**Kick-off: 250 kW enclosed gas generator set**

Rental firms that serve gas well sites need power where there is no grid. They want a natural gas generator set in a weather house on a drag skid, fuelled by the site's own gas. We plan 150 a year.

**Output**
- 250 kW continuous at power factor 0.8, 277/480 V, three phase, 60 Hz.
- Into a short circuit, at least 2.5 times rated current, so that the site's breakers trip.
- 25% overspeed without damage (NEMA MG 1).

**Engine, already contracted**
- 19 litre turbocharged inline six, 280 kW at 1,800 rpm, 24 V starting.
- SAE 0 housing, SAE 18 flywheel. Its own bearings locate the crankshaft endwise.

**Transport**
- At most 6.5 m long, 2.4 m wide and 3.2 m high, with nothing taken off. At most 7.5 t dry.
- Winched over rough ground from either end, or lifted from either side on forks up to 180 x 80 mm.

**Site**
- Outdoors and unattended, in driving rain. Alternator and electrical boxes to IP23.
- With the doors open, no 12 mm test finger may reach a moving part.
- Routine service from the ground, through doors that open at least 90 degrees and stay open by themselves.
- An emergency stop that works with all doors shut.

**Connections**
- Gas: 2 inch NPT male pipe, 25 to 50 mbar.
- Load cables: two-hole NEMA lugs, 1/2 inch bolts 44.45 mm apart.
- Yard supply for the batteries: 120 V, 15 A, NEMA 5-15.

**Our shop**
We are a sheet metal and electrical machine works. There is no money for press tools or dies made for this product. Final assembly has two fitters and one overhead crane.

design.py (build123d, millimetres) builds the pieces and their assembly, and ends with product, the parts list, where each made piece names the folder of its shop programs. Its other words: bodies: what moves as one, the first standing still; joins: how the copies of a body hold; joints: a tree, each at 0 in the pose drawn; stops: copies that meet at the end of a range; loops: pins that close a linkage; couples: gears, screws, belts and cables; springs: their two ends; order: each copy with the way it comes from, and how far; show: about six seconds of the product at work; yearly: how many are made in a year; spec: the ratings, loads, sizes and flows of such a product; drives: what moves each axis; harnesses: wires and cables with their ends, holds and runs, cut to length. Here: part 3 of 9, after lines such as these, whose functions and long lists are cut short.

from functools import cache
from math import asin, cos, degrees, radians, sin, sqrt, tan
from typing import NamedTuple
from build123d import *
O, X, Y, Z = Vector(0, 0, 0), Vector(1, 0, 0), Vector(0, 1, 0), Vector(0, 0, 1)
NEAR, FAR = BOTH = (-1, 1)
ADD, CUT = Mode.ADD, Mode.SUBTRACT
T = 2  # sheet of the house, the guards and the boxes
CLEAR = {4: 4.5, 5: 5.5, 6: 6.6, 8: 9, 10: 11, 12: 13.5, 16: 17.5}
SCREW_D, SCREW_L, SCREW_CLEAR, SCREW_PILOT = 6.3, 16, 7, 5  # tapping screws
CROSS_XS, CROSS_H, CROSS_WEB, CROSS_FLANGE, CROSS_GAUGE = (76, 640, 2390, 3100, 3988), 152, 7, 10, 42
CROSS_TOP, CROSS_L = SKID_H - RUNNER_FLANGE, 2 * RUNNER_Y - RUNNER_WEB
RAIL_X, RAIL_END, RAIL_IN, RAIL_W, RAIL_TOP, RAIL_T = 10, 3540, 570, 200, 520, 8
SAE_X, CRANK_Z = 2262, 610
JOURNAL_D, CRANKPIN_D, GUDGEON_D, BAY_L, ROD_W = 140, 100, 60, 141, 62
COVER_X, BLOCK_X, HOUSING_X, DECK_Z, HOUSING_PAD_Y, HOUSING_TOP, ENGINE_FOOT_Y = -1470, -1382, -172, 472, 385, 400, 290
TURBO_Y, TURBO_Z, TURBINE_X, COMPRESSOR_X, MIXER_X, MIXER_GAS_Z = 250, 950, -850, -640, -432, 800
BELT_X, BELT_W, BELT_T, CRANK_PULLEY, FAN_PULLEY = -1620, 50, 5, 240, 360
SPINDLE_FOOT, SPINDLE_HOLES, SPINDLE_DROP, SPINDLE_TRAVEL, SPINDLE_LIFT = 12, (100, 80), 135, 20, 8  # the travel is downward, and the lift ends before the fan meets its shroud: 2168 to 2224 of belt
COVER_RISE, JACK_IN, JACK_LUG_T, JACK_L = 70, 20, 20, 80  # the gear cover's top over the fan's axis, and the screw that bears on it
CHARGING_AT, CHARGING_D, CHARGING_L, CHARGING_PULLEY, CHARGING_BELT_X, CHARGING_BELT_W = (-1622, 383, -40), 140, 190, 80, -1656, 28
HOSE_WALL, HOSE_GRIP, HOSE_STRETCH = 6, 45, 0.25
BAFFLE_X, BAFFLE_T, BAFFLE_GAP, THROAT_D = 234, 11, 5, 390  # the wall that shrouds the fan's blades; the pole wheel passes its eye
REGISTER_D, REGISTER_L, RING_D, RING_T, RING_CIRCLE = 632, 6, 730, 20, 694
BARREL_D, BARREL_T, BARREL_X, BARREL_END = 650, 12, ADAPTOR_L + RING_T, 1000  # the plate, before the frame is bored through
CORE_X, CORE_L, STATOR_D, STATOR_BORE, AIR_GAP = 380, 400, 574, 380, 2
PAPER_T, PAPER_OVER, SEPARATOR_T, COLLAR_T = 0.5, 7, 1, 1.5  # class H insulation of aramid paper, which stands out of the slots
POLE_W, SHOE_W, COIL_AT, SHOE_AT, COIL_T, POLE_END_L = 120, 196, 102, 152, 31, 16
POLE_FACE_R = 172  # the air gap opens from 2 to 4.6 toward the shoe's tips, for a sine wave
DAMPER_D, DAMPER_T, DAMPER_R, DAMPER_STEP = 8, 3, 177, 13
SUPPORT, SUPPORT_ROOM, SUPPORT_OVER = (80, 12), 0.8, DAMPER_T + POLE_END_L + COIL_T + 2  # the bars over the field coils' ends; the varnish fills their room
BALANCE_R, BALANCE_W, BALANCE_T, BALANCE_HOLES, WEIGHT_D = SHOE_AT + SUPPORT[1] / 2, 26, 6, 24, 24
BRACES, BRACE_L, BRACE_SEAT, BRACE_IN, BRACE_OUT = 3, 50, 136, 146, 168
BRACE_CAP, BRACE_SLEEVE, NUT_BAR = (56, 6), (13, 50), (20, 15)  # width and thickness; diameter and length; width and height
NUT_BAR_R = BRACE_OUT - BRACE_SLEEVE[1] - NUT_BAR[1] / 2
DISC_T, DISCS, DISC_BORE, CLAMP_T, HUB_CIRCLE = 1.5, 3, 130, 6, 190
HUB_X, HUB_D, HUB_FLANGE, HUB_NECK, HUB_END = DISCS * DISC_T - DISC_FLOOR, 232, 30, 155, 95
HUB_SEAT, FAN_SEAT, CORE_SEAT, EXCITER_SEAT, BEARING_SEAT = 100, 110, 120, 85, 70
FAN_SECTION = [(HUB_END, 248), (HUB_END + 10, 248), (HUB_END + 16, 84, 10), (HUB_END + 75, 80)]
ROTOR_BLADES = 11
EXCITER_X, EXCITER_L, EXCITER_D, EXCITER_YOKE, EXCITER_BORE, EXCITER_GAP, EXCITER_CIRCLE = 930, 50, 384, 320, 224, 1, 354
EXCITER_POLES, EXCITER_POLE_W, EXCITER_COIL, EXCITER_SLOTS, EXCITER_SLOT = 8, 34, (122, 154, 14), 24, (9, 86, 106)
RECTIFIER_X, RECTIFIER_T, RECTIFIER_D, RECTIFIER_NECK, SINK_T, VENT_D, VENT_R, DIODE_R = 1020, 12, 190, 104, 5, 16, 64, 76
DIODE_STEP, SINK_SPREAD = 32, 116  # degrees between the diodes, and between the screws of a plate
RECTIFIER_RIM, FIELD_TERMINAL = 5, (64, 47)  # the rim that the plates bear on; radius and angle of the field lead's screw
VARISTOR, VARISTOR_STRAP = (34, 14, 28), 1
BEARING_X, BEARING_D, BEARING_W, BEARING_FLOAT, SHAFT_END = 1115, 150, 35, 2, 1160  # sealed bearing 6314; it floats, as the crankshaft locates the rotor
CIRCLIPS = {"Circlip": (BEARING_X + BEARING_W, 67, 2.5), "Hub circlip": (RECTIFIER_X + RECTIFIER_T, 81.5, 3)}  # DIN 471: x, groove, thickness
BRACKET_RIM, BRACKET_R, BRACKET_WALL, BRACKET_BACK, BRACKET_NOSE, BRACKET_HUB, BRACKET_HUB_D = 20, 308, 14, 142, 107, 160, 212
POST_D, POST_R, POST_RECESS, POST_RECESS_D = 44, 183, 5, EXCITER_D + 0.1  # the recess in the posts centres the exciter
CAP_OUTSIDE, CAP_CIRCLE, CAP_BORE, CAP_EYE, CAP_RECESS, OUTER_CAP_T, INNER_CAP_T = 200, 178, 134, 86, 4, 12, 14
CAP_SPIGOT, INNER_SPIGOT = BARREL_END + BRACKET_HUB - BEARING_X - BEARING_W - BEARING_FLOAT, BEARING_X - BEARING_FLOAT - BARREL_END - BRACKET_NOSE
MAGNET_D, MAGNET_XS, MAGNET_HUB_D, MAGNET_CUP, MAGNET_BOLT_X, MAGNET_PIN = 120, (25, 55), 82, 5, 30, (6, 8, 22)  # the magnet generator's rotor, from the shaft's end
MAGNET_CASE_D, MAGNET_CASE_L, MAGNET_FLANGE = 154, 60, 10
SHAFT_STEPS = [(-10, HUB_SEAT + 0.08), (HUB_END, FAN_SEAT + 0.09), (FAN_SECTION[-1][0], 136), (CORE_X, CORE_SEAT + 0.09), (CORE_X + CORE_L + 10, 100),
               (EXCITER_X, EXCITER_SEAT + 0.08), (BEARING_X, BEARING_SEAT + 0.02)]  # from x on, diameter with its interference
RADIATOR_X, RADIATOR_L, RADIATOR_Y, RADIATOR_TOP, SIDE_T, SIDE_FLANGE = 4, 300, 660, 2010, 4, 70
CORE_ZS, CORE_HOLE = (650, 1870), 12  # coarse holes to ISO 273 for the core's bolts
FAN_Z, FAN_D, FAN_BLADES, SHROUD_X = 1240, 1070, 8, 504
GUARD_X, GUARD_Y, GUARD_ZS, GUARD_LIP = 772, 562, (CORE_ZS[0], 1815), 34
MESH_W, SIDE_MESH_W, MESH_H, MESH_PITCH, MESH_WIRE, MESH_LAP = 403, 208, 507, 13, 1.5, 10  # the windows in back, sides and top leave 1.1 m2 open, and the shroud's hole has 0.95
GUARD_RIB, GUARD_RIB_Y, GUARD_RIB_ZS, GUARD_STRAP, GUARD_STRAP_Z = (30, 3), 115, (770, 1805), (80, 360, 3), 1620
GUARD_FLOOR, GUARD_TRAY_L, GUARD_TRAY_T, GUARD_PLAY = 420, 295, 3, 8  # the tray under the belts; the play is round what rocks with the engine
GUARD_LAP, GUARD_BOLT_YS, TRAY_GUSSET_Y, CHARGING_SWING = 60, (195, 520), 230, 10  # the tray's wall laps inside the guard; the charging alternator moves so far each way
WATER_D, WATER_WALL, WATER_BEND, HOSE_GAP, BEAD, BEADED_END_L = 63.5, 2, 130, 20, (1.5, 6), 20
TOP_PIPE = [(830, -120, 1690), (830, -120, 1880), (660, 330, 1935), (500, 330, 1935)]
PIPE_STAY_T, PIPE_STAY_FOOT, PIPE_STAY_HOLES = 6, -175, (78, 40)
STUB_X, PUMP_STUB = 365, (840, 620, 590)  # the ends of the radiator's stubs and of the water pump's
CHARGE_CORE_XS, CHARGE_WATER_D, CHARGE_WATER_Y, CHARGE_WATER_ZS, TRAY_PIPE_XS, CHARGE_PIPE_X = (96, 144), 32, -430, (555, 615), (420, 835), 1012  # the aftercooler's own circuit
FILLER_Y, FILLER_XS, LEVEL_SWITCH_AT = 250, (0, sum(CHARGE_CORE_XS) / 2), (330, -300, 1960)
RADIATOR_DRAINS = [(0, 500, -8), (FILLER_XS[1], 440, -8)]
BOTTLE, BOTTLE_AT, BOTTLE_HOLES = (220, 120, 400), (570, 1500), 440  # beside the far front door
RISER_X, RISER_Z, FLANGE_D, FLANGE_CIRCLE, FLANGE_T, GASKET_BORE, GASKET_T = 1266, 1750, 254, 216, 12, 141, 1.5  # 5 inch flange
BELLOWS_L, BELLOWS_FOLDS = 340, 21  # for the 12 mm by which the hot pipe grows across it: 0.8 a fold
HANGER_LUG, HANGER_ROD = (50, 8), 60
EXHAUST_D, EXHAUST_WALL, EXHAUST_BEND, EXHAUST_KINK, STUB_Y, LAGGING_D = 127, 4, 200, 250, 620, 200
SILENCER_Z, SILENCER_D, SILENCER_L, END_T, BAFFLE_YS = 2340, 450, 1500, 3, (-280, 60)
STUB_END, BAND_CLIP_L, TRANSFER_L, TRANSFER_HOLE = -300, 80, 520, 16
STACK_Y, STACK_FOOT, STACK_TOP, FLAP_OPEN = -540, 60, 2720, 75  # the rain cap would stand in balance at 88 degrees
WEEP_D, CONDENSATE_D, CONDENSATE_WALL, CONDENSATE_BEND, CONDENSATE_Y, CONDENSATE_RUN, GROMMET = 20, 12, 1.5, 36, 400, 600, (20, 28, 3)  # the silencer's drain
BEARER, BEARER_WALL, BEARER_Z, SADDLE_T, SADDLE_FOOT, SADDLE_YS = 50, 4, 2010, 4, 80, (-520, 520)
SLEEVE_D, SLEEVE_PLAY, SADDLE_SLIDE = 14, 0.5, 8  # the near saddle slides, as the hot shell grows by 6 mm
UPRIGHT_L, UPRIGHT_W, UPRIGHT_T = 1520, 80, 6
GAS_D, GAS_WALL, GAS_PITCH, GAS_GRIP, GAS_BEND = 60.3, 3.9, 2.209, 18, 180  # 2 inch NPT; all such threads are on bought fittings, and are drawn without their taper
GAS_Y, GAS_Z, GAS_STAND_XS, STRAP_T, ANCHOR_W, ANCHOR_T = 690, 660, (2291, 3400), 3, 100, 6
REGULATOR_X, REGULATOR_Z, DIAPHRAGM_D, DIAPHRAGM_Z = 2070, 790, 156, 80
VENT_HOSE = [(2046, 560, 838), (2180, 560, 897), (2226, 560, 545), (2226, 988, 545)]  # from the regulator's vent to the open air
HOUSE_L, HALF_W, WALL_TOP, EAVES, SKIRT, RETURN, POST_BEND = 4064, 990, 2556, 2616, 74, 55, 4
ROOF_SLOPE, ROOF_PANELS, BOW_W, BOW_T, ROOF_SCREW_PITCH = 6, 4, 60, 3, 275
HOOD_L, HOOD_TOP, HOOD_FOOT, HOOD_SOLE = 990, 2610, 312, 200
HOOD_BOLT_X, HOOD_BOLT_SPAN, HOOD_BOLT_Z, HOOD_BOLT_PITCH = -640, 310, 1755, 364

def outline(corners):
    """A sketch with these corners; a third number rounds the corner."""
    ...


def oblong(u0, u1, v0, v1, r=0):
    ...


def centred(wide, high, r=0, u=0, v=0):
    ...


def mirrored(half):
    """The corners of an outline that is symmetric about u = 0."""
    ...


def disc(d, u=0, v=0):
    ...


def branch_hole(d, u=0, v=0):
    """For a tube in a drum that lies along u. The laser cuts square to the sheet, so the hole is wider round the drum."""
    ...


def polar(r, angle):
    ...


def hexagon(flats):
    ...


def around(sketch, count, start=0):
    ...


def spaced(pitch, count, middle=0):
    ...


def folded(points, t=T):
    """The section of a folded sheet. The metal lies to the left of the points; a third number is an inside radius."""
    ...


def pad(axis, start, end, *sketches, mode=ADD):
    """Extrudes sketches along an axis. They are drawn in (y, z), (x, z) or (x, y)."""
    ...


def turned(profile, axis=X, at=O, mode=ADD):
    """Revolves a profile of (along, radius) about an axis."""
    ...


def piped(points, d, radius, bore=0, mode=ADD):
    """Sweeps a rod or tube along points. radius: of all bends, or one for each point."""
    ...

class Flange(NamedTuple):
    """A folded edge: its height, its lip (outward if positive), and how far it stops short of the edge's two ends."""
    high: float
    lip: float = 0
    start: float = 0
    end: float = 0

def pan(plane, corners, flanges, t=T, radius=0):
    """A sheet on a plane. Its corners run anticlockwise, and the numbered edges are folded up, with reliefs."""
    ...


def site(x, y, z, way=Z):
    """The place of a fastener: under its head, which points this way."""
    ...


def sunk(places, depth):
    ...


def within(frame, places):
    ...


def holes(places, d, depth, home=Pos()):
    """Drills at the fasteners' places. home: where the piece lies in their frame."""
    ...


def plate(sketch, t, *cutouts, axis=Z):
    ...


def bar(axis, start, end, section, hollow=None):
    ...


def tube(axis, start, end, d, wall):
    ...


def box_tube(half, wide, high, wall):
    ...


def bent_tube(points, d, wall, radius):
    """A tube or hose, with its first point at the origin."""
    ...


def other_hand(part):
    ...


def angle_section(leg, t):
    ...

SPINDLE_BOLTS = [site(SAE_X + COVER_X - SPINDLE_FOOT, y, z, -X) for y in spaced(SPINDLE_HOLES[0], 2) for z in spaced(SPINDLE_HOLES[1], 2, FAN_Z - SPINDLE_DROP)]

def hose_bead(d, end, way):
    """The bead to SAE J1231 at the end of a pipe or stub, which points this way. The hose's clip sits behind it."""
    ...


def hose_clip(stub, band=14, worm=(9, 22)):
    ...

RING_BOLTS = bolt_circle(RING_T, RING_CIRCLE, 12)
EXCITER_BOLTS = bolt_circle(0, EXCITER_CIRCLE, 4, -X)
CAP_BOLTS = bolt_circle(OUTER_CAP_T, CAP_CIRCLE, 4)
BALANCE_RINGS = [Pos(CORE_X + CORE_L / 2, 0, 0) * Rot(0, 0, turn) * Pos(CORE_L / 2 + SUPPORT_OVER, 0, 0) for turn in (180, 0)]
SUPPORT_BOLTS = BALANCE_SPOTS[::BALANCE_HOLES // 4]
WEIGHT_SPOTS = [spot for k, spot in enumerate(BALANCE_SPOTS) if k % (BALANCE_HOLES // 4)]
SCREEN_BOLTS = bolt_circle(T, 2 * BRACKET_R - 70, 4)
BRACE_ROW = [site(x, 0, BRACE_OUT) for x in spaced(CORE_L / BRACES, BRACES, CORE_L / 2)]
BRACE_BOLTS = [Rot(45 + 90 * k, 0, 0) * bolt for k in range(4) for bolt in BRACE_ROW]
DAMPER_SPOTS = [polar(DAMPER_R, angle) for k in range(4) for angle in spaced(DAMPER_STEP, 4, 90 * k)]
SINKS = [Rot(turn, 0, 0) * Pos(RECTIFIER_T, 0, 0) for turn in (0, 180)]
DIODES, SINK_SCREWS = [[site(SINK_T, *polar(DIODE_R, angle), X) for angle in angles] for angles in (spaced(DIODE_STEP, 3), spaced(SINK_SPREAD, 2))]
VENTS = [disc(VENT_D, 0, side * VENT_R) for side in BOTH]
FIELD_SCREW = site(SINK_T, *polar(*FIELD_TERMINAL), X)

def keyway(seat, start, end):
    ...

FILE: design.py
def make_clamp_ring():
    return plate(disc(HUB_D), CLAMP_T, disc(DISC_BORE), *around(disc(CLEAR[16], HUB_CIRCLE / 2), 8, 22.5), axis=X)


def fan_blades():
    back, rim = FAN_SECTION[0]
    root = back + 5
    for blade in around(centred(100, 13, 5, rim - 56), ROTOR_BLADES, 180 / ROTOR_BLADES + 90):
        extrude(Plane.YZ.offset(root) * blade, BAFFLE_X - BAFFLE_GAP - root, dir=X, taper=1.5)
    cone = max(faces().filter_by(GeomType.CONE), key=lambda face: len(face.inner_wires()))
    fillet([edge for foot in cone.inner_wires() for edge in foot.edges()], 3)


def make_rotor_fan():
    back, front = FAN_SECTION[0][0], FAN_SECTION[-1][0]
    with BuildPart() as fan:
        turned([(back, FAN_SEAT / 2), *FAN_SECTION, (front, FAN_SEAT / 2)])
        fan_blades()
        keyway(FAN_SEAT, back, front)
    return fan.part


def rotor_lamination(length, bore):
    crown = STATOR_BORE / 2 - AIR_GAP
    shoe = (outline(oblong(-SHOE_W / 2, SHOE_W / 2, SHOE_AT, STATOR_BORE)) & disc(2 * POLE_FACE_R, 0, crown - POLE_FACE_R)).face()
    pad(X, 0, length, centred(2 * COIL_AT, 2 * COIL_AT), *around(oblong(-POLE_W / 2, POLE_W / 2, 0, SHOE_AT), 4), *around(shoe, 4))
    pad(X, 0, length, disc(bore), *around(oblong(BRACE_SEAT, BRACE_IN, -10, 10), 4, 45), *[disc(DAMPER_D + 0.2, *spot) for spot in DAMPER_SPOTS], mode=CUT)
    pad(X, 0, length, *around(centred(SUPPORT[0] + SUPPORT_ROOM, SUPPORT[1] + SUPPORT_ROOM, v=BALANCE_R), 4), mode=CUT)


def make_rotor_core(stock=0):
    with BuildPart() as core:
        rotor_lamination(CORE_L, CORE_SEAT - 2 * stock)
        pad(X, 0, CORE_L, *around(centred(NUT_BAR[0] + 0.3, NUT_BAR[1] + 0.3, v=NUT_BAR_R - 0.15), 4, 45), mode=CUT)
        if not stock:
            holes(BRACE_BOLTS, BRACE_SLEEVE[0] + 0.5, BRACE_SLEEVE[1])
    return core.part


def make_damper_plate():
    with BuildPart() as end:
        rotor_lamination(DAMPER_T, SHAFT_STEPS[2][1] + 4)
    return end.part


def make_damper_bar():
    return bar(X, -DAMPER_T - 2, CORE_L + DAMPER_T + 2, disc(DAMPER_D))


def make_coil_support():
    """It lies through the pole shoe and over both ends of the coil, which pull with 11 kN each at 2250 rpm: 200 MPa."""
    with BuildPart() as support:
        pad(X, CORE_X - SUPPORT_OVER, CORE_X + CORE_L + SUPPORT_OVER, centred(*SUPPORT, v=BALANCE_R))
        holes([ring * SUPPORT_BOLTS[1] for ring in BALANCE_RINGS], 6, BALANCE_T + 16)
    return support.part


def make_balance_ring():
    """Of steel that carries no flux from pole to pole."""
    with BuildPart() as ring:
        turned(centred(BALANCE_T, BALANCE_W, 0, BALANCE_T / 2, BALANCE_R))
        holes(SUPPORT_BOLTS, CLEAR[6], BALANCE_T)
        holes(WEIGHT_SPOTS, 6, BALANCE_T)
    return ring.part


def make_balance_weight():
    return plate(disc(WEIGHT_D), BALANCE_T, disc(CLEAR[6]))


def pole_end_section():
    return [(x, y) for y, x in mirrored([(POLE_W / 2, 0), (POLE_W / 2, 4), (POLE_W / 2 - 12, POLE_END_L)])]


def make_pole_end():
    return bar(Z, COIL_AT, SHOE_AT, pole_end_section())


def pole_outline(over):
    """Round a pole's body and its two ends, so far out."""
    return centred(CORE_L + 2 * (DAMPER_T + POLE_END_L + over), POLE_W + 2 * over, 12 + over)


def make_pole_wrap():
    return bar(Z, COIL_AT, SHOE_AT, pole_outline(PAPER_T), pole_outline(0))


def make_coil_collar():
    """One lies under a field coil, and one between it and the shoe and support. It is slit at one side, and sprung round the wrapped pole."""
    return plate(pole_outline(COIL_T + COLLAR_T), COLLAR_T, pole_outline(PAPER_T), oblong(-0.25, 0.25, 0, POLE_W))


def make_field_coil():
    return bar(Z, COIL_AT + COLLAR_T, SHOE_AT - COLLAR_T, pole_outline(COIL_T), pole_outline(PAPER_T))


def brace_section():
    apex = (POLE_W / 2 + COIL_T) * sqrt(2)
    return mirrored([(r - apex, r) for r in (BRACE_IN, BRACE_OUT)])


def make_coil_brace():
    with BuildPart() as brace:
        pad(X, -BRACE_L / 2, BRACE_L / 2, brace_section())
        holes([site(0, 0, BRACE_OUT)], BRACE_SLEEVE[0] + 0.5, BRACE_OUT - BRACE_IN)
    return brace.part


def make_brace_cap():
    """It spreads a brace's 8 kN at 2250 rpm over the laminate: 3 MPa."""
    wide, t = BRACE_CAP
    return plate(centred(BRACE_L, wide, 4), t, disc(CLEAR[8]))


def make_brace_sleeve():
    """The bolt draws cap, sleeve and nut bar together with 17 kN, steel on steel, against 10 kN at 2250 rpm."""
    d, long = BRACE_SLEEVE
    return bar(Z, -long, 0, disc(d), disc(8.4))


def make_nut_bar():
    """It lies in a window of the laminations, between the damper plates, and gives the braces' bolts a thread in solid steel."""
    with BuildPart() as nut_bar:
        pad(X, 0.5, CORE_L - 0.5, centred(*NUT_BAR, v=NUT_BAR_R))
        holes(BRACE_ROW, 8, BRACE_SLEEVE[1] + NUT_BAR[1])
    return nut_bar.part


def make_exciter_stator():
    half, shoe = EXCITER_POLE_W / 2, EXCITER_COIL[0]
    with BuildPart() as stator:
        turned(oblong(0, EXCITER_L, EXCITER_YOKE / 2, EXCITER_D / 2))
        pad(X, 0, EXCITER_L, *around(mirrored([(half + 14, shoe - 20), (half + 14, shoe), (half, shoe), (half, EXCITER_YOKE / 2 + 2)]), EXCITER_POLES, 180 / EXCITER_POLES))
        pad(X, 0, EXCITER_L, disc(EXCITER_BORE), mode=CUT)
        holes(EXCITER_BOLTS, CLEAR[8], EXCITER_L)
    return stator.part


def make_exciter_coil():
    """950 ampere-turns a pole give the main field its 130 V and 28 A at full load."""
    low, high, build = EXCITER_COIL
    return bar(Z, low, high, centred(EXCITER_L + 4 + 2 * build, EXCITER_POLE_W + 2 * build, build + 2), centred(EXCITER_L + 4, EXCITER_POLE_W, 2))


def exciter_slots():
    wide, low, high = EXCITER_SLOT
    return around(oblong(low, high, -wide / 2, wide / 2), EXCITER_SLOTS)


def make_exciter_rotor(stock=0):
    mouths = around(oblong(EXCITER_SLOT[2] - 1, EXCITER_BORE, -1.5, 1.5), EXCITER_SLOTS)
    return plate(disc(EXCITER_BORE - 2 * EXCITER_GAP), EXCITER_L, disc(EXCITER_SEAT - 2 * stock), *exciter_slots(), *mouths, *VENTS, axis=X)


def make_exciter_winding():
    with BuildPart() as winding:
        for start in (-24, EXCITER_L + 4):
            turned(oblong(start, start + 20, EXCITER_SLOT[1] - 4, EXCITER_SLOT[2] + 3, 2))
        pad(X, -8, EXCITER_L + 8, *exciter_slots())
    return winding.part


def make_rectifier_hub():
    nose, r, top = EXCITER_X + EXCITER_L - RECTIFIER_X, RECTIFIER_D / 2, RECTIFIER_T + SINK_T
    with BuildPart() as hub:
        turned([(nose, EXCITER_SEAT / 2), (nose, RECTIFIER_NECK / 2), (0, RECTIFIER_NECK / 2, 2), (0, r), (top, r),
                (top, r - RECTIFIER_RIM), (RECTIFIER_T, r - RECTIFIER_RIM), (RECTIFIER_T, EXCITER_SEAT / 2)])
        pad(X, 0, RECTIFIER_T, *VENTS, mode=CUT)
        for sink in SINKS:
            holes(within(sink, DIODES), CLEAR[8], top)
            holes(within(sink, SINK_SCREWS + [FIELD_SCREW]), CLEAR[5], top)
    return hub.part


def make_rectifier_plate():
    with BuildPart() as sink:
        turned(oblong(0, SINK_T, DIODE_R - 20, RECTIFIER_D / 2 - RECTIFIER_RIM - 0.1))
        pad(X, 0, SINK_T, oblong(-RECTIFIER_D, 22, -RECTIFIER_D, RECTIFIER_D), mode=CUT)
        holes(DIODES, 8, SINK_T)
        holes(SINK_SCREWS, CLEAR[5], SINK_T)
        holes([FIELD_SCREW], 5, SINK_T)
    return sink.part


def make_diode():
    with BuildPart() as diode:
        pad(Z, 0, 4, hexagon(17))
        turned([(-11, 0), (-11, 4), (2, 4), (2, 7), (11, 7), (11, 2), (20, 2), (20, 0)], Z)
    return diode.part


def make_reverse_diode():
    return make_diode()

def make_varistor():
    """It lies across the field, with a strap under a screw of each rectifier plate. The hub's rim bears it at speed."""
    (y, z), rim = polar(DIODE_R, SINK_SPREAD / 2), RECTIFIER_D / 2 - RECTIFIER_RIM
    wide, high, deep = VARISTOR
    with BuildPart() as varistor:
        pad(X, 0, deep, oblong(-wide / 2, wide / 2, rim - high, rim + 1))
        pad(X, 0, deep, disc(2 * rim), mode=Mode.INTERSECT)
        for side in BOTH:
            strap = [(side * u, v) for u, v in ((wide / 2 - 1, rim - high), (y, z - 4), (y, z + 4), (wide / 2 - 1, rim - high + 10))][::side]
            pad(X, SINK_T, SINK_T + VARISTOR_STRAP, strap, disc(11, side * y, z))
        pad(X, SINK_T, SINK_T + VARISTOR_STRAP, *[disc(CLEAR[5], side * y, z) for side in BOTH], mode=CUT)
    return varistor.part


def make_bearing_inner_ring():
    return tube(Z, 0, BEARING_W, 95.6, (95.6 - BEARING_SEAT) / 2)


def make_bearing_outer_ring():
    return tube(Z, 0, BEARING_W, BEARING_D, (BEARING_D - 95.8) / 2)


def circlip(name):
    _, groove, t = CIRCLIPS[name]
    return plate(disc(groove + 13, 0, -1.5), t, disc(groove), oblong(-4, 4, 0, groove), axis=X)


def make_circlip():
    return circlip("Circlip")


def make_hub_circlip():
    return circlip("Hub circlip")


def bracket_rim():
    return [(-REGISTER_L, REGISTER_D / 2 - 0.05), (0, REGISTER_D / 2 - 0.05), (0, RING_D / 2), (BRACKET_RIM, RING_D / 2), (BRACKET_RIM, BRACKET_R + 14), (BRACKET_RIM + 4, BRACKET_R + 14)]


def bracket_body(rim, stock=0):
    """The end bracket's dish, hub, air inlets and posts for the exciter. stock: on the faces that are machined."""
    r, floor, hub, seat = BRACKET_R - BRACKET_WALL, BRACKET_BACK - BRACKET_WALL, BRACKET_HUB_D / 2, BEARING_D / 2 - stock
    turned([*rim, *bracket_back(stock), (BRACKET_HUB + stock, seat), (BRACKET_NOSE + 2, seat), (BRACKET_NOSE - stock, seat + 1), (BRACKET_NOSE - stock, hub),
            (floor, hub, 6), (floor, r - 4, 10), (0, r), (-REGISTER_L - stock, r)])
    pad(X, EXCITER_X + EXCITER_L - BARREL_END - POST_RECESS, floor, *around(disc(POST_D, POST_R), 4, 45))
    fillet(edges().filter_by(GeomType.CIRCLE).filter_by(lambda edge: edge.is_closed and edge.radius < POST_D).group_by(Axis.X)[-1], 4)
    pad(X, floor, BRACKET_BACK, *around(mirrored([(60, 140, 20), (135, 235, 20), (0, 275, 150)]), 4), mode=CUT)


def bracket_back(stock=0):
    hub = BRACKET_HUB_D / 2
    return [(BRACKET_RIM + 4, BRACKET_R, 6), (BRACKET_BACK, BRACKET_R - 4, 16), (BRACKET_BACK, hub + 1, 5), (BRACKET_HUB + stock, hub - stock / (BRACKET_HUB - BRACKET_BACK))]


def make_end_bracket():
    with BuildPart() as bracket:
        bracket_body(bracket_rim())
        pad(X, EXCITER_X - BARREL_END, EXCITER_X + EXCITER_L - BARREL_END, disc(POST_RECESS_D), mode=CUT)
        holes(RING_BOLTS, CLEAR[12], BRACKET_RIM)
        holes(within(Pos(BRACKET_HUB, 0, 0), CAP_BOLTS), CLEAR[8], 80)
        holes(within(Pos(BRACKET_BACK, 0, 0), SCREEN_BOLTS), 8, T + BRACKET_WALL)
        holes(within(Pos(EXCITER_X - BARREL_END, 0, 0), EXCITER_BOLTS), 8, EXCITER_L + 26)
    return bracket.part


def make_bearing_cap():
    spigot = BEARING_D / 2 - 0.1
    with BuildPart() as cap:
        turned([(CAP_RECESS, CAP_EYE / 2), (CAP_RECESS, CAP_BORE / 2), (-CAP_SPIGOT, CAP_BORE / 2), (-CAP_SPIGOT, spigot), (0, spigot), (0, CAP_OUTSIDE / 2), (OUTER_CAP_T, CAP_OUTSIDE / 2),
                (OUTER_CAP_T, CAP_EYE / 2)])
        holes(CAP_BOLTS, CLEAR[8], OUTER_CAP_T)
    return cap.part


def make_inner_bearing_cap():
    spigot = BEARING_D / 2 - 0.1
    with BuildPart() as cap:
        turned([(-INNER_CAP_T, CAP_EYE / 2), (-INNER_CAP_T, CAP_OUTSIDE / 2), (0, CAP_OUTSIDE / 2), (0, spigot),
                (INNER_SPIGOT, spigot), (INNER_SPIGOT, CAP_BORE / 2), (0, CAP_BORE / 2), (0, CAP_EYE / 2)])
        holes(CAP_BOLTS, 8, OUTER_CAP_T + INNER_CAP_T)
    return cap.part


def make_magnet_rotor():
    """Its cup centres it on the shaft's end, and its pin drives it."""
    (front, back), hub, cup, (pin_d, pin_l, pin_r) = MAGNET_XS, MAGNET_HUB_D / 2, BEARING_SEAT / 2 + 0.05, MAGNET_PIN
    with BuildPart() as rotor:
        turned([(0, CLEAR[10] / 2), (0, cup), (-MAGNET_CUP, cup), (-MAGNET_CUP, hub), (front, hub), (front, MAGNET_D / 2),
                (back, MAGNET_D / 2), (back, 16), (MAGNET_BOLT_X, 16), (MAGNET_BOLT_X, CLEAR[10] / 2)])
        pad(X, -pin_l, 0, disc(pin_d - 0.1, 0, pin_r))
    return rotor.part


def make_magnet_stator():
    """In its case, whose lip centres it on the bearing cap."""
    bore, lip, r = MAGNET_D / 2 + 1, CAP_OUTSIDE / 2 + 0.1, MAGNET_CASE_D / 2
    with BuildPart() as stator:
        turned([(MAGNET_CASE_L - 10, 0), (MAGNET_CASE_L - 10, bore), (0, bore), (0, lip), (-4, lip), (-4, lip + 4),
                (MAGNET_FLANGE, lip + 4), (MAGNET_FLANGE, r), (MAGNET_CASE_L, r, 8), (MAGNET_CASE_L, 0)])
        holes(CAP_BOLTS, CLEAR[8], OUTER_CAP_T)
    return stator.part


def make_inlet_screen():
    slots = around(oblong(140, 196, -5, 5), 48) + around(oblong(202, 260, -5, 5), 72)
    with BuildPart() as screen:
        turned(oblong(0, T, BRACKET_HUB_D / 2 + 10, BRACKET_R - 22))
        pad(X, 0, T, *slots, mode=CUT)
        holes(SCREEN_BOLTS, CLEAR[8], T)
    return screen.part


# ---------------------------------------------------------------- Cooling

RADIATOR, FAN_HUB = Pos(RADIATOR_X + RADIATOR_L / 2, 0, RAIL_TOP), Pos(SAE_X + BELT_X, 0, FAN_Z)
RADIATOR_FEET = [RADIATOR * site(x, side * (RADIATOR_Y + 50), SIDE_T) for x in spaced(160, 2) for side in BOTH]
CORE_BOLTS = [site(x, side * (RADIATOR_Y + SIDE_T), z - RAIL_TOP, Y * side) for side in BOTH for x in spaced(120, 2) for z in (CORE_ZS[0] - 40, CORE_ZS[1] + 60)]
SHROUD_BOLTS, BULKHEAD_BOLTS = [[RADIATOR * site(end * (RADIATOR_L / 2 + T), side * (RADIATOR_Y + 42), z - RAIL_TOP, X * end)
                                 for side in BOTH for z in spaced(520, 3, sum(CORE_ZS) / 2)] for end in (1, -1)]
GUARD, GUARD_TRAY = Pos(GUARD_X, 0, FAN_Z), Pos(GUARD_X - T - GUARD_TRAY_L, 0, GUARD_FLOOR)
GUARD_SCREWS = [site(SHROUD_X + T, side * y, z, X) for side in BOTH for y, z in [*[(GUARD_Y + 20, z) for z in spaced(500, 3, FAN_Z)], (GUARD_BOLT_YS[0], GUARD_ZS[1] + 20)]]
GUARD_BOLTS = [site(GUARD_X, side * y, GUARD_ZS[0] + GUARD_LAP - 12, X) for side in BOTH for y in GUARD_BOLT_YS]
GUARD_STRAP_BOLTS = [site(GUARD_X, y, z, X) for y in spaced(GUARD_STRAP[0] - 30, 2) for z in spaced(GUARD_STRAP[1] - 40, 2, GUARD_STRAP_Z)]
MESH_ZS = spaced(MESH_H + 26, 2, (sum(GUARD_ZS) + GUARD_LAP - 16) / 2)
BACK_WINDOWS = {side: [Pos(GUARD_X - 2 * T, side * (GUARD_Y - 30 - MESH_W / 2), z) for z in MESH_ZS] for side in BOTH}  # where the meshes lie; x points outward
EDGE_WINDOWS = {side: [Plane(((SHROUD_X + GUARD_X) / 2, side * (GUARD_Y - 2 * T), z), Y * side, Z).location for z in MESH_ZS]
                + [Plane(((SHROUD_X + GUARD_X) / 2, side * GUARD_Y / 2, GUARD_ZS[1] - 2 * T), Z, Y).location] for side in BOTH}
PIPE_ENDS = [site(*TOP_PIPE[0], -Z), site(*TOP_PIPE[-1], -X)]
TOP_TUBE = [Z * BEADED_END_L + TOP_PIPE[0], *TOP_PIPE[1:-1], X * BEADED_END_L + TOP_PIPE[-1]]
PIPE_SLOPE = Vector(TOP_PIPE[2]) - Vector(TOP_PIPE[1])
PIPE_STAY = Plane(TOP_PIPE[0], (PIPE_SLOPE.X, PIPE_SLOPE.Y, 0), Z).location  # x lies in the plane of the top pipe's first bend
PIPE_STAY_BOLTS = [PIPE_STAY * site(PIPE_STAY_HOLES[0], -PIPE_STAY_T / 2, z, -Y) for z in spaced(PIPE_STAY_HOLES[1], 2, PIPE_STAY_FOOT + 40)]
JACK_LUG = site(SAE_X + COVER_X + JACK_IN, 0, FAN_Z + COVER_RISE + SPINDLE_TRAVEL + 5 + JACK_LUG_T)
BOTTLE_HOME = Pos(BOTTLE_AT[0], HALF_W - T, BOTTLE_AT[1])
BOTTLE_BOLTS = [BOTTLE_HOME * site(0, T, z, Y) for z in spaced(BOTTLE_HOLES, 2)]


def make_radiator():
    """Two cores between divided tanks: the thick one cools the jacket, and the thin one, which gets the air first, the aftercooler."""
    low, high = (z - RAIL_TOP for z in CORE_ZS)
    half, top = RADIATOR_L / 2 - 2, RADIATOR_TOP - RAIL_TOP
    stubs = [(WATER_D, (STUB_X, *point[1:])) for point in (TOP_PIPE[-1], PUMP_STUB)] + [(CHARGE_WATER_D, (STUB_X, CHARGE_WATER_Y, z)) for z in CHARGE_WATER_ZS]
    with BuildPart() as radiator:
        for xs in ((-90, 90), CHARGE_CORE_XS):
            pad(X, *xs, oblong(-RADIATOR_Y, RADIATOR_Y, low, high))
        pad(X, -half, half, *[oblong(y - 10, y + 10, low + 5, high - 5) for y in spaced(32, 40)], mode=CUT)  # air ways between the tubes
        pad(Y, -RADIATOR_Y, RADIATOR_Y, oblong(-half, half, 12, low, 6), oblong(-half, half, high, top, 6))
        for x in FILLER_XS:  # pressure caps
            turned([(0, 0), (0, 21), (25, 21), (25, 34), (40, 34, 5), (40, 0)], Z, Vector(x, FILLER_Y, top))
        for x, y, z in RADIATOR_DRAINS:
            pad(Z, z, 12, disc(24, x, y))
        x, y, z = Vector(LEVEL_SWITCH_AT) - RADIATOR.position
        pad(X, half, x, Pos(y, z) * outline(hexagon(27)))
        for d, point in stubs:
            x, y, z = Vector(point) - RADIATOR.position
            pad(X, half, x, disc(d, y, z))
            hose_bead(d, (x, y, z), X)
            pad(X, half - 40, x, disc(d - 6, y, z), mode=CUT)
        holes(sunk(CORE_BOLTS, SIDE_T), 10, 20)
    return radiator.part


def make_recovery_bottle():
    """A chamber for each circuit. The level shows through its wall, and it is topped up without opening a pressure cap."""
    wide, deep, high = BOTTLE
    with BuildPart() as bottle:
        pad(Z, -high / 2, high / 2, oblong(-wide / 2, wide / 2, -deep, 0, 20))
        pad(Y, -12, 0, centred(50, BOTTLE_HOLES + 30, 10))
        pad(Z, high / 2, high / 2 + 25, *[disc(56, x, -deep / 2 - 15) for x in spaced(wide / 2, 2)])
        pad(Z, 4 - high / 2, high / 2 - 4, *[centred(wide / 2 - 6, deep - 8, 16, x, -deep / 2) for x in spaced(wide / 2 - 2, 2)], mode=CUT)
        holes(sunk(BOTTLE_BOLTS, T), 6, 12, BOTTLE_HOME)
    return bottle.part


def make_radiator_side():
    home = RADIATOR * Pos(0, -RADIATOR_Y, 0)
    with BuildPart() as side:
        pan(Plane.XZ, oblong(-RADIATOR_L / 2, RADIATOR_L / 2, 0, RADIATOR_TOP - RAIL_TOP), {0: Flange(SIDE_FLANGE + 10), 1: Flange(SIDE_FLANGE), 3: Flange(SIDE_FLANGE)}, SIDE_T)
        holes(within(RADIATOR, CORE_BOLTS), CORE_HOLE, SIDE_T, home)
        holes(RADIATOR_FEET, CLEAR[12], SIDE_T, home)
        holes(SHROUD_BOLTS + BULKHEAD_BOLTS, CLEAR[8], T + SIDE_T, home)
    return side.part


def make_shroud():
    home, deep = Pos(SHROUD_X, 0, FAN_Z), SHROUD_X - RADIATOR_X - RADIATOR_L
    lipped = Flange(deep, SIDE_FLANGE - 10)
    with BuildPart() as shroud:
        pan(Plane(O, -Y, -X), oblong(-RADIATOR_Y, RADIATOR_Y, CORE_ZS[0] - FAN_Z, CORE_ZS[1] - FAN_Z), {0: Flange(deep), 1: lipped, 2: Flange(deep), 3: lipped})
        pad(X, -T, 0, disc(FAN_D + 30), mode=CUT)
        holes(SHROUD_BOLTS, CLEAR[8], T, home)
        holes(GUARD_SCREWS, SCREW_PILOT, 2 * T, home)
    return shroud.part


def make_cooling_fan():
    """With its spacer, and its pulley on a sealed hub."""
    x = SHROUD_X - SAE_X - BELT_X
    with BuildPart(mode=Mode.PRIVATE) as blade:
        loft([Pos(x, 0, r) * Rot(0, 0, twist) * outline(centred(5, chord)) for r, chord, twist in ((120, 100, 40), (FAN_D / 2 - 12, 220, 24))])
    with BuildPart() as fan:
        turned([(x - 42, 0), (x - 42, 150), (x + 42, 150), (x + 42, 70), (-16, 70), (-16, FAN_PULLEY / 2), (BELT_W + 8, FAN_PULLEY / 2), (BELT_W + 8, 65), (BELT_W + 60, 65),
                (BELT_W + 60, 30.05), (0.1, 30.05), (0.1, 40.5), (-10.1, 40.5), (-10.1, 0)])
        add([Rot(360 * k / FAN_BLADES, 0, 0) * blade.part for k in range(FAN_BLADES)])
    return fan.part


def make_fan_spindle():
    """The fixed part of the fan's hub. A jack screw in its lug lifts it along its slots, and tensions the belt."""
    back, top = COVER_X - BELT_X, JACK_LUG.position.Z - FAN_Z
    with BuildPart() as spindle:
        turned([(-10, 0), (-10, 40), (0, 40), (0, 30), (back, 30), (back, 0)])
        pad(X, back - SPINDLE_FOOT, back, mirrored([(72, -218, 12), (72, -60), (52, 60), (22, top)]))
        pad(Z, top - JACK_LUG_T, top, oblong(back, back + 2 * JACK_IN, -22, 22))
        pad(X, back - SPINDLE_FOOT, back, *[centred(CLEAR[12], 12 + SPINDLE_TRAVEL + SPINDLE_LIFT, 6.5, bolt.position.Y, bolt.position.Z - FAN_Z + (SPINDLE_TRAVEL - SPINDLE_LIFT) / 2) for bolt in SPINDLE_BOLTS], mode=CUT)
        holes([JACK_LUG], 12, JACK_LUG_T, FAN_HUB)
    return spindle.part


def belt_loop(pulley, span, over):
    """The outline round the crank's pulley and another above it, so far over their rims."""
    lean = -degrees(asin((pulley - CRANK_PULLEY) / 2 / span))
    low, high = CRANK_PULLEY / 2 + over, pulley / 2 + over
    (a, b), (c, d) = polar(low, lean), polar(high, lean)
    return Face(Wire([Edge.make_three_point_arc((-a, b), (0, -low), (a, b)), Edge.make_line((a, b), (c, span + d)),
                      Edge.make_three_point_arc((c, span + d), (0, span + high), (-c, span + d)), Edge.make_line((-c, span + d), (-a, b))]))


def make_fan_belt():
    return bar(X, 0, BELT_W, *[belt_loop(FAN_PULLEY, FAN_Z - CRANK_Z, over) for over in (BELT_T, 0)])


def make_charging_belt():
    return bar(X, 0, CHARGING_BELT_W, *[belt_loop(CHARGING_PULLEY, Vector(CHARGING_AT[1:]).length, over) for over in (BELT_T, 0)])


def make_fan_guard():
    """It is screwed to the shroud at its side and top, and bolted to the tray and, by a strap, to the other half."""
    deep, (low, high) = GUARD_X - SHROUD_X, (z - FAN_Z for z in GUARD_ZS)
    with BuildPart() as guard:
        pan(Plane(O, -Y, -X), oblong(1, GUARD_Y, low, high), dict.fromkeys((1, 2), Flange(deep, GUARD_LIP)))
        pad(X, -T, 0, centred(76, 76 + 2 * SPINDLE_TRAVEL, 38), disc(JOURNAL_D + 2 * GUARD_PLAY, 0, CRANK_Z - FAN_Z), mode=CUT)
        pad(X, -T, 0, centred(SPINDLE_HOLES[0] + 40, SPINDLE_HOLES[1] + 40, 20, v=-SPINDLE_DROP), mode=CUT)  # the spindle's foot shuts it, and rocks with the engine
        for wide, windows in ((MESH_W, BACK_WINDOWS), (SIDE_MESH_W, EDGE_WINDOWS)):
            for window in within(GUARD.inverse(), windows[NEAR]):
                extrude(window * (Plane.YZ * outline(centred(wide, MESH_H, 4))), 3 * T, dir=window.x_axis.direction, mode=CUT)
        holes(GUARD_SCREWS + GUARD_BOLTS + GUARD_STRAP_BOLTS, SCREW_CLEAR, T, GUARD)
    return guard.part


def make_far_fan_guard():
    return other_hand(make_fan_guard())


def make_guard_rib():
    """It stiffens the inner edge of a half, from beside the damper to the top."""
    half = (GUARD_RIB_ZS[1] - GUARD_RIB_ZS[0]) / 2
    return bar(Z, -half, half, angle_section(*GUARD_RIB))


def make_guard_strap():
    wide, long, t = GUARD_STRAP
    with BuildPart() as strap:
        pad(X, -t, 0, centred(wide, long, 5))
        holes(GUARD_STRAP_BOLTS, 6, T + t, Pos(GUARD_X - T, 0, GUARD_STRAP_Z))
    return strap.part


def make_guard_tray():
    """It shuts the guard under the belts and the damper. The crank's nose and the charging alternator are lowered into its slots."""
    long, high, t = GUARD_TRAY_L, GUARD_ZS[0] - GUARD_FLOOR, GUARD_TRAY_T
    with BuildPart() as tray:
        pan(Plane.XY, oblong(0, long, -RAIL_IN, RAIL_IN), dict.fromkeys((0, 2, 3), Flange(high - 1)) | {1: Flange(high + GUARD_LAP)}, t)
        pad(X, long - t, long, *[centred(24, 2 * GUARD_LAP, 0, side * (GUARD_Y + 6), high + GUARD_LAP - 1) for side in BOTH], mode=CUT)  # room for the guard's corners
        for d, swing, y, z in ((JOURNAL_D, 0, 0, 0), (CHARGING_D, CHARGING_SWING, *CHARGING_AT[1:])):
            r = d / 2 + GUARD_PLAY
            pad(X, long - t, long, oblong(y - r - swing, y + r + swing, CRANK_Z + z - GUARD_FLOOR - r, high + 2 * r, r), mode=CUT)
        pad(X, 0, long, *[disc(CHARGE_WATER_D + 0.2, CHARGE_WATER_Y, z - GUARD_FLOOR) for z in CHARGE_WATER_ZS], mode=CUT)
        holes(GUARD_BOLTS, 6, T + t, GUARD_TRAY)
    return tray.part


def make_tray_gusset():
    """It props the tray's wall beside the damper, and passes under the belts."""
    t = GUARD_TRAY_T
    long, high, snipe = GUARD_TRAY_L - 2 * t, GUARD_ZS[0] + GUARD_LAP - GUARD_FLOOR - 2 * t, 3 * t
    return plate([(snipe - long, 0), (-snipe, 0), (0, snipe), (0, high), (-20, high), (-60, 50, 15), (snipe - long, 40)], t, axis=Y)


def make_tray_pipe():
    """It takes the aftercooler's water through the tray, and is welded into both its walls."""
    return tube(X, BEADED_END_L, TRAY_PIPE_XS[1] - TRAY_PIPE_XS[0] - BEADED_END_L, CHARGE_WATER_D, WATER_WALL)


def mesh_panel(size, window, pitches, wire, *cutouts):
    """Welded wire in a flat edging."""
    ys, zs = (spaced(pitch, round(span / pitch)) for span, pitch in zip(window, pitches))
    cells = [outline(centred(pitches[0] - wire, pitches[1] - wire, 0, y, z)) for y in ys for z in zs]
    return plate(Face(outline(centred(*size)).outer_wire(), [cell.outer_wire() for cell in (*cells, *cutouts)]), T, axis=X)


def guard_mesh(wide):
    return mesh_panel((wide + 2 * MESH_LAP, MESH_H + 2 * MESH_LAP), (wide, MESH_H), (MESH_PITCH, MESH_PITCH), MESH_WIRE)


def make_guard_mesh():
    return guard_mesh(MESH_W)


def make_side_mesh():
    return guard_mesh(SIDE_MESH_W)


def make_top_pipe():
    return bent_tube(TOP_TUBE, WATER_D, WATER_WALL, WATER_BEND)


def beaded_end(d):
    with BuildPart() as spigot:
        turned(oblong(-BEADED_END_L, 0, d / 2 - WATER_WALL, d / 2), Z)
        hose_bead(d, O, Z)
    return spigot.part


def make_beaded_end():
    return beaded_end(WATER_D)


def make_small_beaded_end():
    return beaded_end(CHARGE_WATER_D)


def make_pipe_stay():
    """It holds the top pipe to the engine, so that the long hose at the radiator takes the rocking."""
    slope = asin(PIPE_SLOPE.normalized().Z)
    under = lambda u: (u, TOP_PIPE[1][2] - TOP_PIPE[0][2] + u * tan(slope) - WATER_D / 2 / cos(slope))
    with BuildPart() as stay:
        pad(Y, -PIPE_STAY_T / 2, PIPE_STAY_T / 2, [(52, PIPE_STAY_FOOT, 8), (104, PIPE_STAY_FOOT, 8), (118, 128, 30), (200, 165), under(200), under(120), (52, 118, 30)])
        holes(PIPE_STAY_BOLTS, CLEAR[8], PIPE_STAY_T, PIPE_STAY)
    return stay.part


def straight_hose(d, gap):
    return tube(Z, -HOSE_GRIP, gap + HOSE_GRIP, d + 2 * HOSE_WALL, HOSE_WALL + HOSE_STRETCH)


def make_water_hose():
    return straight_hose(WATER_D, HOSE_GAP)


def make_top_hose():
    return straight_hose(WATER_D, TOP_PIPE[-1][0] - STUB_X)


def make_bottom_hose():
    return straight_hose(WATER_D, PUMP_STUB[0] - STUB_X)


def make_aftercooler_hose():
    return straight_hose(CHARGE_WATER_D, CHARGE_PIPE_X - TRAY_PIPE_XS[1])


def make_stub_hose():
    return straight_hose(CHARGE_WATER_D, TRAY_PIPE_XS[0] - STUB_X)


def make_aftercooler_clip():
    return hose_clip(CHARGE_WATER_D, 12, (6, 12))


def make_water_clip():
    return hose_clip(WATER_D)


# ---------------------------------------------------------------- Exhaust

RISER, SILENCER = Pos(RISER_X, TURBO_Y, RISER_Z), Pos(HOOD_BOLT_X, 0, SILENCER_Z)
RISER_BOLTS = [RISER * site(*polar(FLANGE_CIRCLE / 2, 22.5 + 45 * k), FLANGE_T) for k in range(8)]
EXHAUST_WAY = [(RISER_X, TURBO_Y, RISER_Z + FLANGE_T + BELLOWS_L), (RISER_X, TURBO_Y, SILENCER_Z), (EXHAUST_KINK, STUB_Y, SILENCER_Z), (STUB_END + 1, STUB_Y, SILENCER_Z)]
TRANSFER_HOLES = [Rot(0, 60 * k, 0) * site(0, y, EXHAUST_D / 2) for y in spaced(60, 5) for k in range(6)]
SADDLE_DROP = SILENCER_Z - BEARER_Z - BEARER
SADDLE_BOLTS = [site(x, 0, SADDLE_T - SADDLE_DROP) for x in spaced(HOOD_BOLT_SPAN, 2)]
CONDENSATE_EXIT = site(-HOOD_SOLE - CONDENSATE_RUN, CONDENSATE_Y, HOOD_FOOT + CONDENSATE_RUN, -X - Z)  # on the inside of the hood's floor
CONDENSATE_WAY = [(HOOD_BOLT_X, CONDENSATE_Y, SILENCER_Z - SILENCER_D / 2 + T),
                  (HOOD_BOLT_X, CONDENSATE_Y, CONDENSATE_EXIT.position.Z + HOOD_BOLT_X - CONDENSATE_EXIT.position.X), (CONDENSATE_EXIT * Pos(0, 0, 40)).position]
FLAP_PIVOT = (0, EXHAUST_D / 2 + 22, 6)
EXHAUST_RUN = Vector(EXHAUST_WAY[2]) - Vector(EXHAUST_WAY[1])
HANGER = Plane(EXHAUST_RUN * ((HOUSE_L / ROOF_PANELS - RISER_X) / EXHAUST_RUN.X) + EXHAUST_WAY[1], EXHAUST_RUN, Z).location  # on the pipe's axis, under the second roof bow
HANGER_RISE = WALL_TOP - SILENCER_Z


def make_exhaust_flange():
    return plate(disc(FLANGE_D), FLANGE_T, disc(EXHAUST_D - 2 * EXHAUST_WALL), *around(disc(CLEAR[16], FLANGE_CIRCLE / 2), 8, 22.5))


def make_exhaust_gasket():
    return plate(disc(FLANGE_D), GASKET_T, disc(GASKET_BORE), *around(disc(CLEAR[16], FLANGE_CIRCLE / 2), 8, 22.5))


def make_exhaust_bellows():
    r = EXHAUST_D / 2
    folds = [(z + dz, r + dr) for z in spaced(14, BELLOWS_FOLDS, BELLOWS_L / 2) for dz, dr in ((-4, 0), (-2, 9), (2, 9), (4, 0))]
    with BuildPart() as bellows:
        turned([(0, r - EXHAUST_WALL), (0, r), *folds, (BELLOWS_L, r), (BELLOWS_L, r - EXHAUST_WALL)], Z)
    return bellows.part


def make_exhaust_pipe():
    return bent_tube(EXHAUST_WAY, EXHAUST_D, EXHAUST_WALL, EXHAUST_BEND)


def make_lagging():
    way = [Vector(point) - RISER.position for point in (*EXHAUST_WAY[1:3], (30, STUB_Y, SILENCER_Z))]
    with BuildPart() as blanket:
        piped([(0, 0, FLANGE_T + 30), *way], LAGGING_D, EXHAUST_BEND, EXHAUST_D)
        pad(Z, FLANGE_T + 30, SILENCER_Z - RISER_Z - EXHAUST_BEND, *[disc(14, *polar(LAGGING_D / 2 - 2, angle)) for angle in (-75, 15)])  # seams
        pad(Z, 0, FLANGE_T + BELLOWS_L, disc(EXHAUST_D + 20), mode=CUT)
        holes([HANGER * site(0, 0, LAGGING_D)], HANGER_LUG[0] + 6, LAGGING_D, RISER)
    return blanket.part


def make_exhaust_hanger():
    """Lug, link and eye rod."""
    (long, t), low, high = HANGER_LUG, LAGGING_D / 2 + 12, HANGER_RISE - HANGER_ROD / 2 - 12
    with BuildPart() as hanger:
        pad(Y, -t / 2, t / 2, mirrored([(long / 2, EXHAUST_D / 2), (12, low + 12, 10)]), disc(26, 0, high))
        for side in BOTH:
            pad(Y, side * t / 2, side * t, oblong(-10, 10, low - 10, high + 10, 9))
        pad(Y, -t - 4, t + 4, disc(12, 0, low), disc(12, 0, high))
        pad(Z, high + 11, HANGER_RISE + HANGER_ROD / 2, disc(10))
    return hanger.part


def make_silencer_shell():
    with BuildPart() as shell:
        turned(oblong(-SILENCER_L / 2, SILENCER_L / 2, SILENCER_D / 2 - T, SILENCER_D / 2), Y)
        pad(X, 0, SILENCER_D, branch_hole(EXHAUST_D, STUB_Y), mode=CUT)
        pad(Z, 0, SILENCER_D, Rot(0, 0, 90) * branch_hole(EXHAUST_D, STACK_Y), mode=CUT)
        pad(Z, -SILENCER_D, 0, disc(CONDENSATE_D + 0.1, 0, CONDENSATE_Y), mode=CUT)
    return shell.part


def make_silencer_end():
    return plate(disc(SILENCER_D - 2 * T - 0.2), END_T, axis=Y)


def make_silencer_baffle():
    """The notch at its foot lets the condensate through to the drain."""
    return plate(disc(SILENCER_D - 2 * T - 0.2), END_T, disc(EXHAUST_D + 0.2), disc(WEEP_D, 0, T - SILENCER_D / 2), axis=Y)


def make_condensate_pipe():
    return bent_tube(CONDENSATE_WAY, CONDENSATE_D, CONDENSATE_WALL, CONDENSATE_BEND)


def make_grommet():
    """It is pushed along the pipe from outside, until its barb is through the floor."""
    (hole, lip, t), bore = GROMMET, CONDENSATE_D / 2 - HOSE_STRETCH
    with BuildPart() as grommet:
        turned([(-t, bore), (-t, hole / 2 - 1), (0, hole / 2 + 0.8), (0, hole / 2), (T, hole / 2), (T, lip / 2), (T + t, lip / 2), (T + t, bore)], Z)
    return grommet.part


def make_drain_plug():
    """Its ring grips the pipe's end under the hood, and its plug is taken out to drain the silencer."""
    with BuildPart() as plug:
        pad(Z, -16, -2, hexagon(22))
        pad(Z, -2, 4, disc(18))
        pad(Z, 4, 12, hexagon(19))
        pad(Z, -16, 0, disc(CONDENSATE_D), mode=CUT)
    return plug.part


def make_transfer_tube():
    with BuildPart() as transfer:
        turned(oblong(-TRANSFER_L / 2, TRANSFER_L / 2, EXHAUST_D / 2 - EXHAUST_WALL, EXHAUST_D / 2), Y)
        holes(TRANSFER_HOLES, TRANSFER_HOLE, 2 * EXHAUST_WALL)
    return transfer.part


def make_inlet_stub():
    return tube(X, SILENCER_D / 2 - 30, STUB_END - HOOD_BOLT_X, EXHAUST_D, EXHAUST_WALL)


def make_band_clip():
    r = EXHAUST_D / 2
    with BuildPart() as clip:
        turned(oblong(-BAND_CLIP_L / 2, BAND_CLIP_L / 2, r, r + 1))
        pad(Z, r + 0.3, r + 26, centred(BAND_CLIP_L, 14))
        pad(Y, -15, 15, *[Pos(x, r + 15) * outline(hexagon(16)) for x in spaced(BAND_CLIP_L / 2, 2)])
    return clip.part


def make_stack():
    return tube(Z, STACK_FOOT, STACK_TOP - SILENCER_Z, EXHAUST_D, EXHAUST_WALL)


def saddle(hole):
    """A cradle under the silencer."""
    half, web = (HOOD_BOLT_SPAN + BEARER) / 2, -SADDLE_FOOT / 2 - SADDLE_T
    with BuildPart() as cradle:
        pad(X, -half, half, folded([(web, 110 - SADDLE_DROP), (web, -SADDLE_DROP), (web + SADDLE_FOOT, -SADDLE_DROP)], SADDLE_T))
        pad(Y, -SADDLE_FOOT, 0, disc(SILENCER_D), mode=CUT)
        pad(Z, -SADDLE_DROP, SADDLE_T - SADDLE_DROP, *[Pos(bolt.position.X, 0) * outline(hole) for bolt in SADDLE_BOLTS], mode=CUT)
    return cradle.part


def make_silencer_saddle():
    return saddle(disc(CLEAR[10]))


def make_sliding_saddle():
    return saddle(centred(SLEEVE_D + 1, SLEEVE_D + 1 + 2 * SADDLE_SLIDE, SLEEVE_D / 2))


def make_saddle_sleeve():
    """The nut is tightened on it, and leaves the saddle's foot free."""
    return plate(disc(SLEEVE_D), SADDLE_T + SLEEVE_PLAY, disc(10.2))


def make_silencer_bearer():
    section = box_tube(HALF_W - T - UPRIGHT_T, BEARER, BEARER, BEARER_WALL)
    with BuildPart() as bearer:
        add(section)
        holes([site(0, y, BEARER) for y in SADDLE_YS], CLEAR[10], BEARER)
    return bearer.part

def make_upright():
    half = UPRIGHT_W / 2
    with BuildPart() as upright:
        pad(Z, -UPRIGHT_L / 2, UPRIGHT_L / 2, mirrored([(half, 0), (half, half), (half - UPRIGHT_T, half), (half - UPRIGHT_T, UPRIGHT_T)]))
        pad(Y, 0, UPRIGHT_T, *[disc(CLEAR[10], 0, z) for z in spaced(HOOD_BOLT_PITCH, 5)], mode=CUT)
    return upright.part


def make_rain_cap_collar():
    """Its lug stops the flap short of its balance, so that it falls shut."""
    r, (_, y, z) = EXHAUST_D / 2, FLAP_PIVOT
    stop = (12 + (z + 24) * cos(radians(FLAP_OPEN))) / sin(radians(FLAP_OPEN))
    with BuildPart() as collar:
        turned(oblong(-40, -12, r, r + 3), Z)
        pad(X, -14, 14, oblong(r + 1, y + stop, -40, -24))
        for side in BOTH:
            pad(X, side * 10.2, side * 14, oblong(y - 12, y + 12, -24, z + 10))
        pad(X, -14, 14, disc(6, y, z))
    return collar.part


def make_rain_cap_flap():
    _, y, z = FLAP_PIVOT
    with BuildPart() as flap:
        pad(Z, 0, 2, disc(EXHAUST_D + 12))
        pad(X, -10, 10, [(0, 2), (y - 14, 2), (y - 6, z - 8), (y + 14, z - 8), (y + 14, z + 12), (y + 60, z + 12), (y + 60, z + 28), (y, z + 16)])
        pad(X, -10, 10, disc(6.2, y, z), mode=CUT)
    return flap.part


# ---------------------------------------------------------------- Gas train, oil tank and batteries

GAS_STANDS, GAS_REGULATOR = [Pos(x, GAS_Y, RAIL_TOP) * Rot(0, 0, 180) for x in GAS_STAND_XS], Pos(REGULATOR_X, GAS_Y, REGULATOR_Z)
VENT_WAY = (Vector(VENT_HOSE[1]) - VENT_HOSE[0]).normalized()
VENT_PORT = Vector(VENT_HOSE[0]) - GAS_REGULATOR.position
GAS_STAND_H, GAS_BORE = GAS_Z - GAS_D / 2 - RAIL_TOP, GAS_D - 2 * GAS_WALL
GAS_STAND_BOLTS = [site(-58, y, SADDLE_T) for y in spaced(80, 2)]
STRAP_BOLTS = [site(0, y, GAS_STAND_H + STRAP_T) for y in spaced(100, 2)]
ANCHOR_BOLT = site(CROSS_XS[-1] - CROSS_GAUGE, GAS_Y, CROSS_TOP + ANCHOR_T)
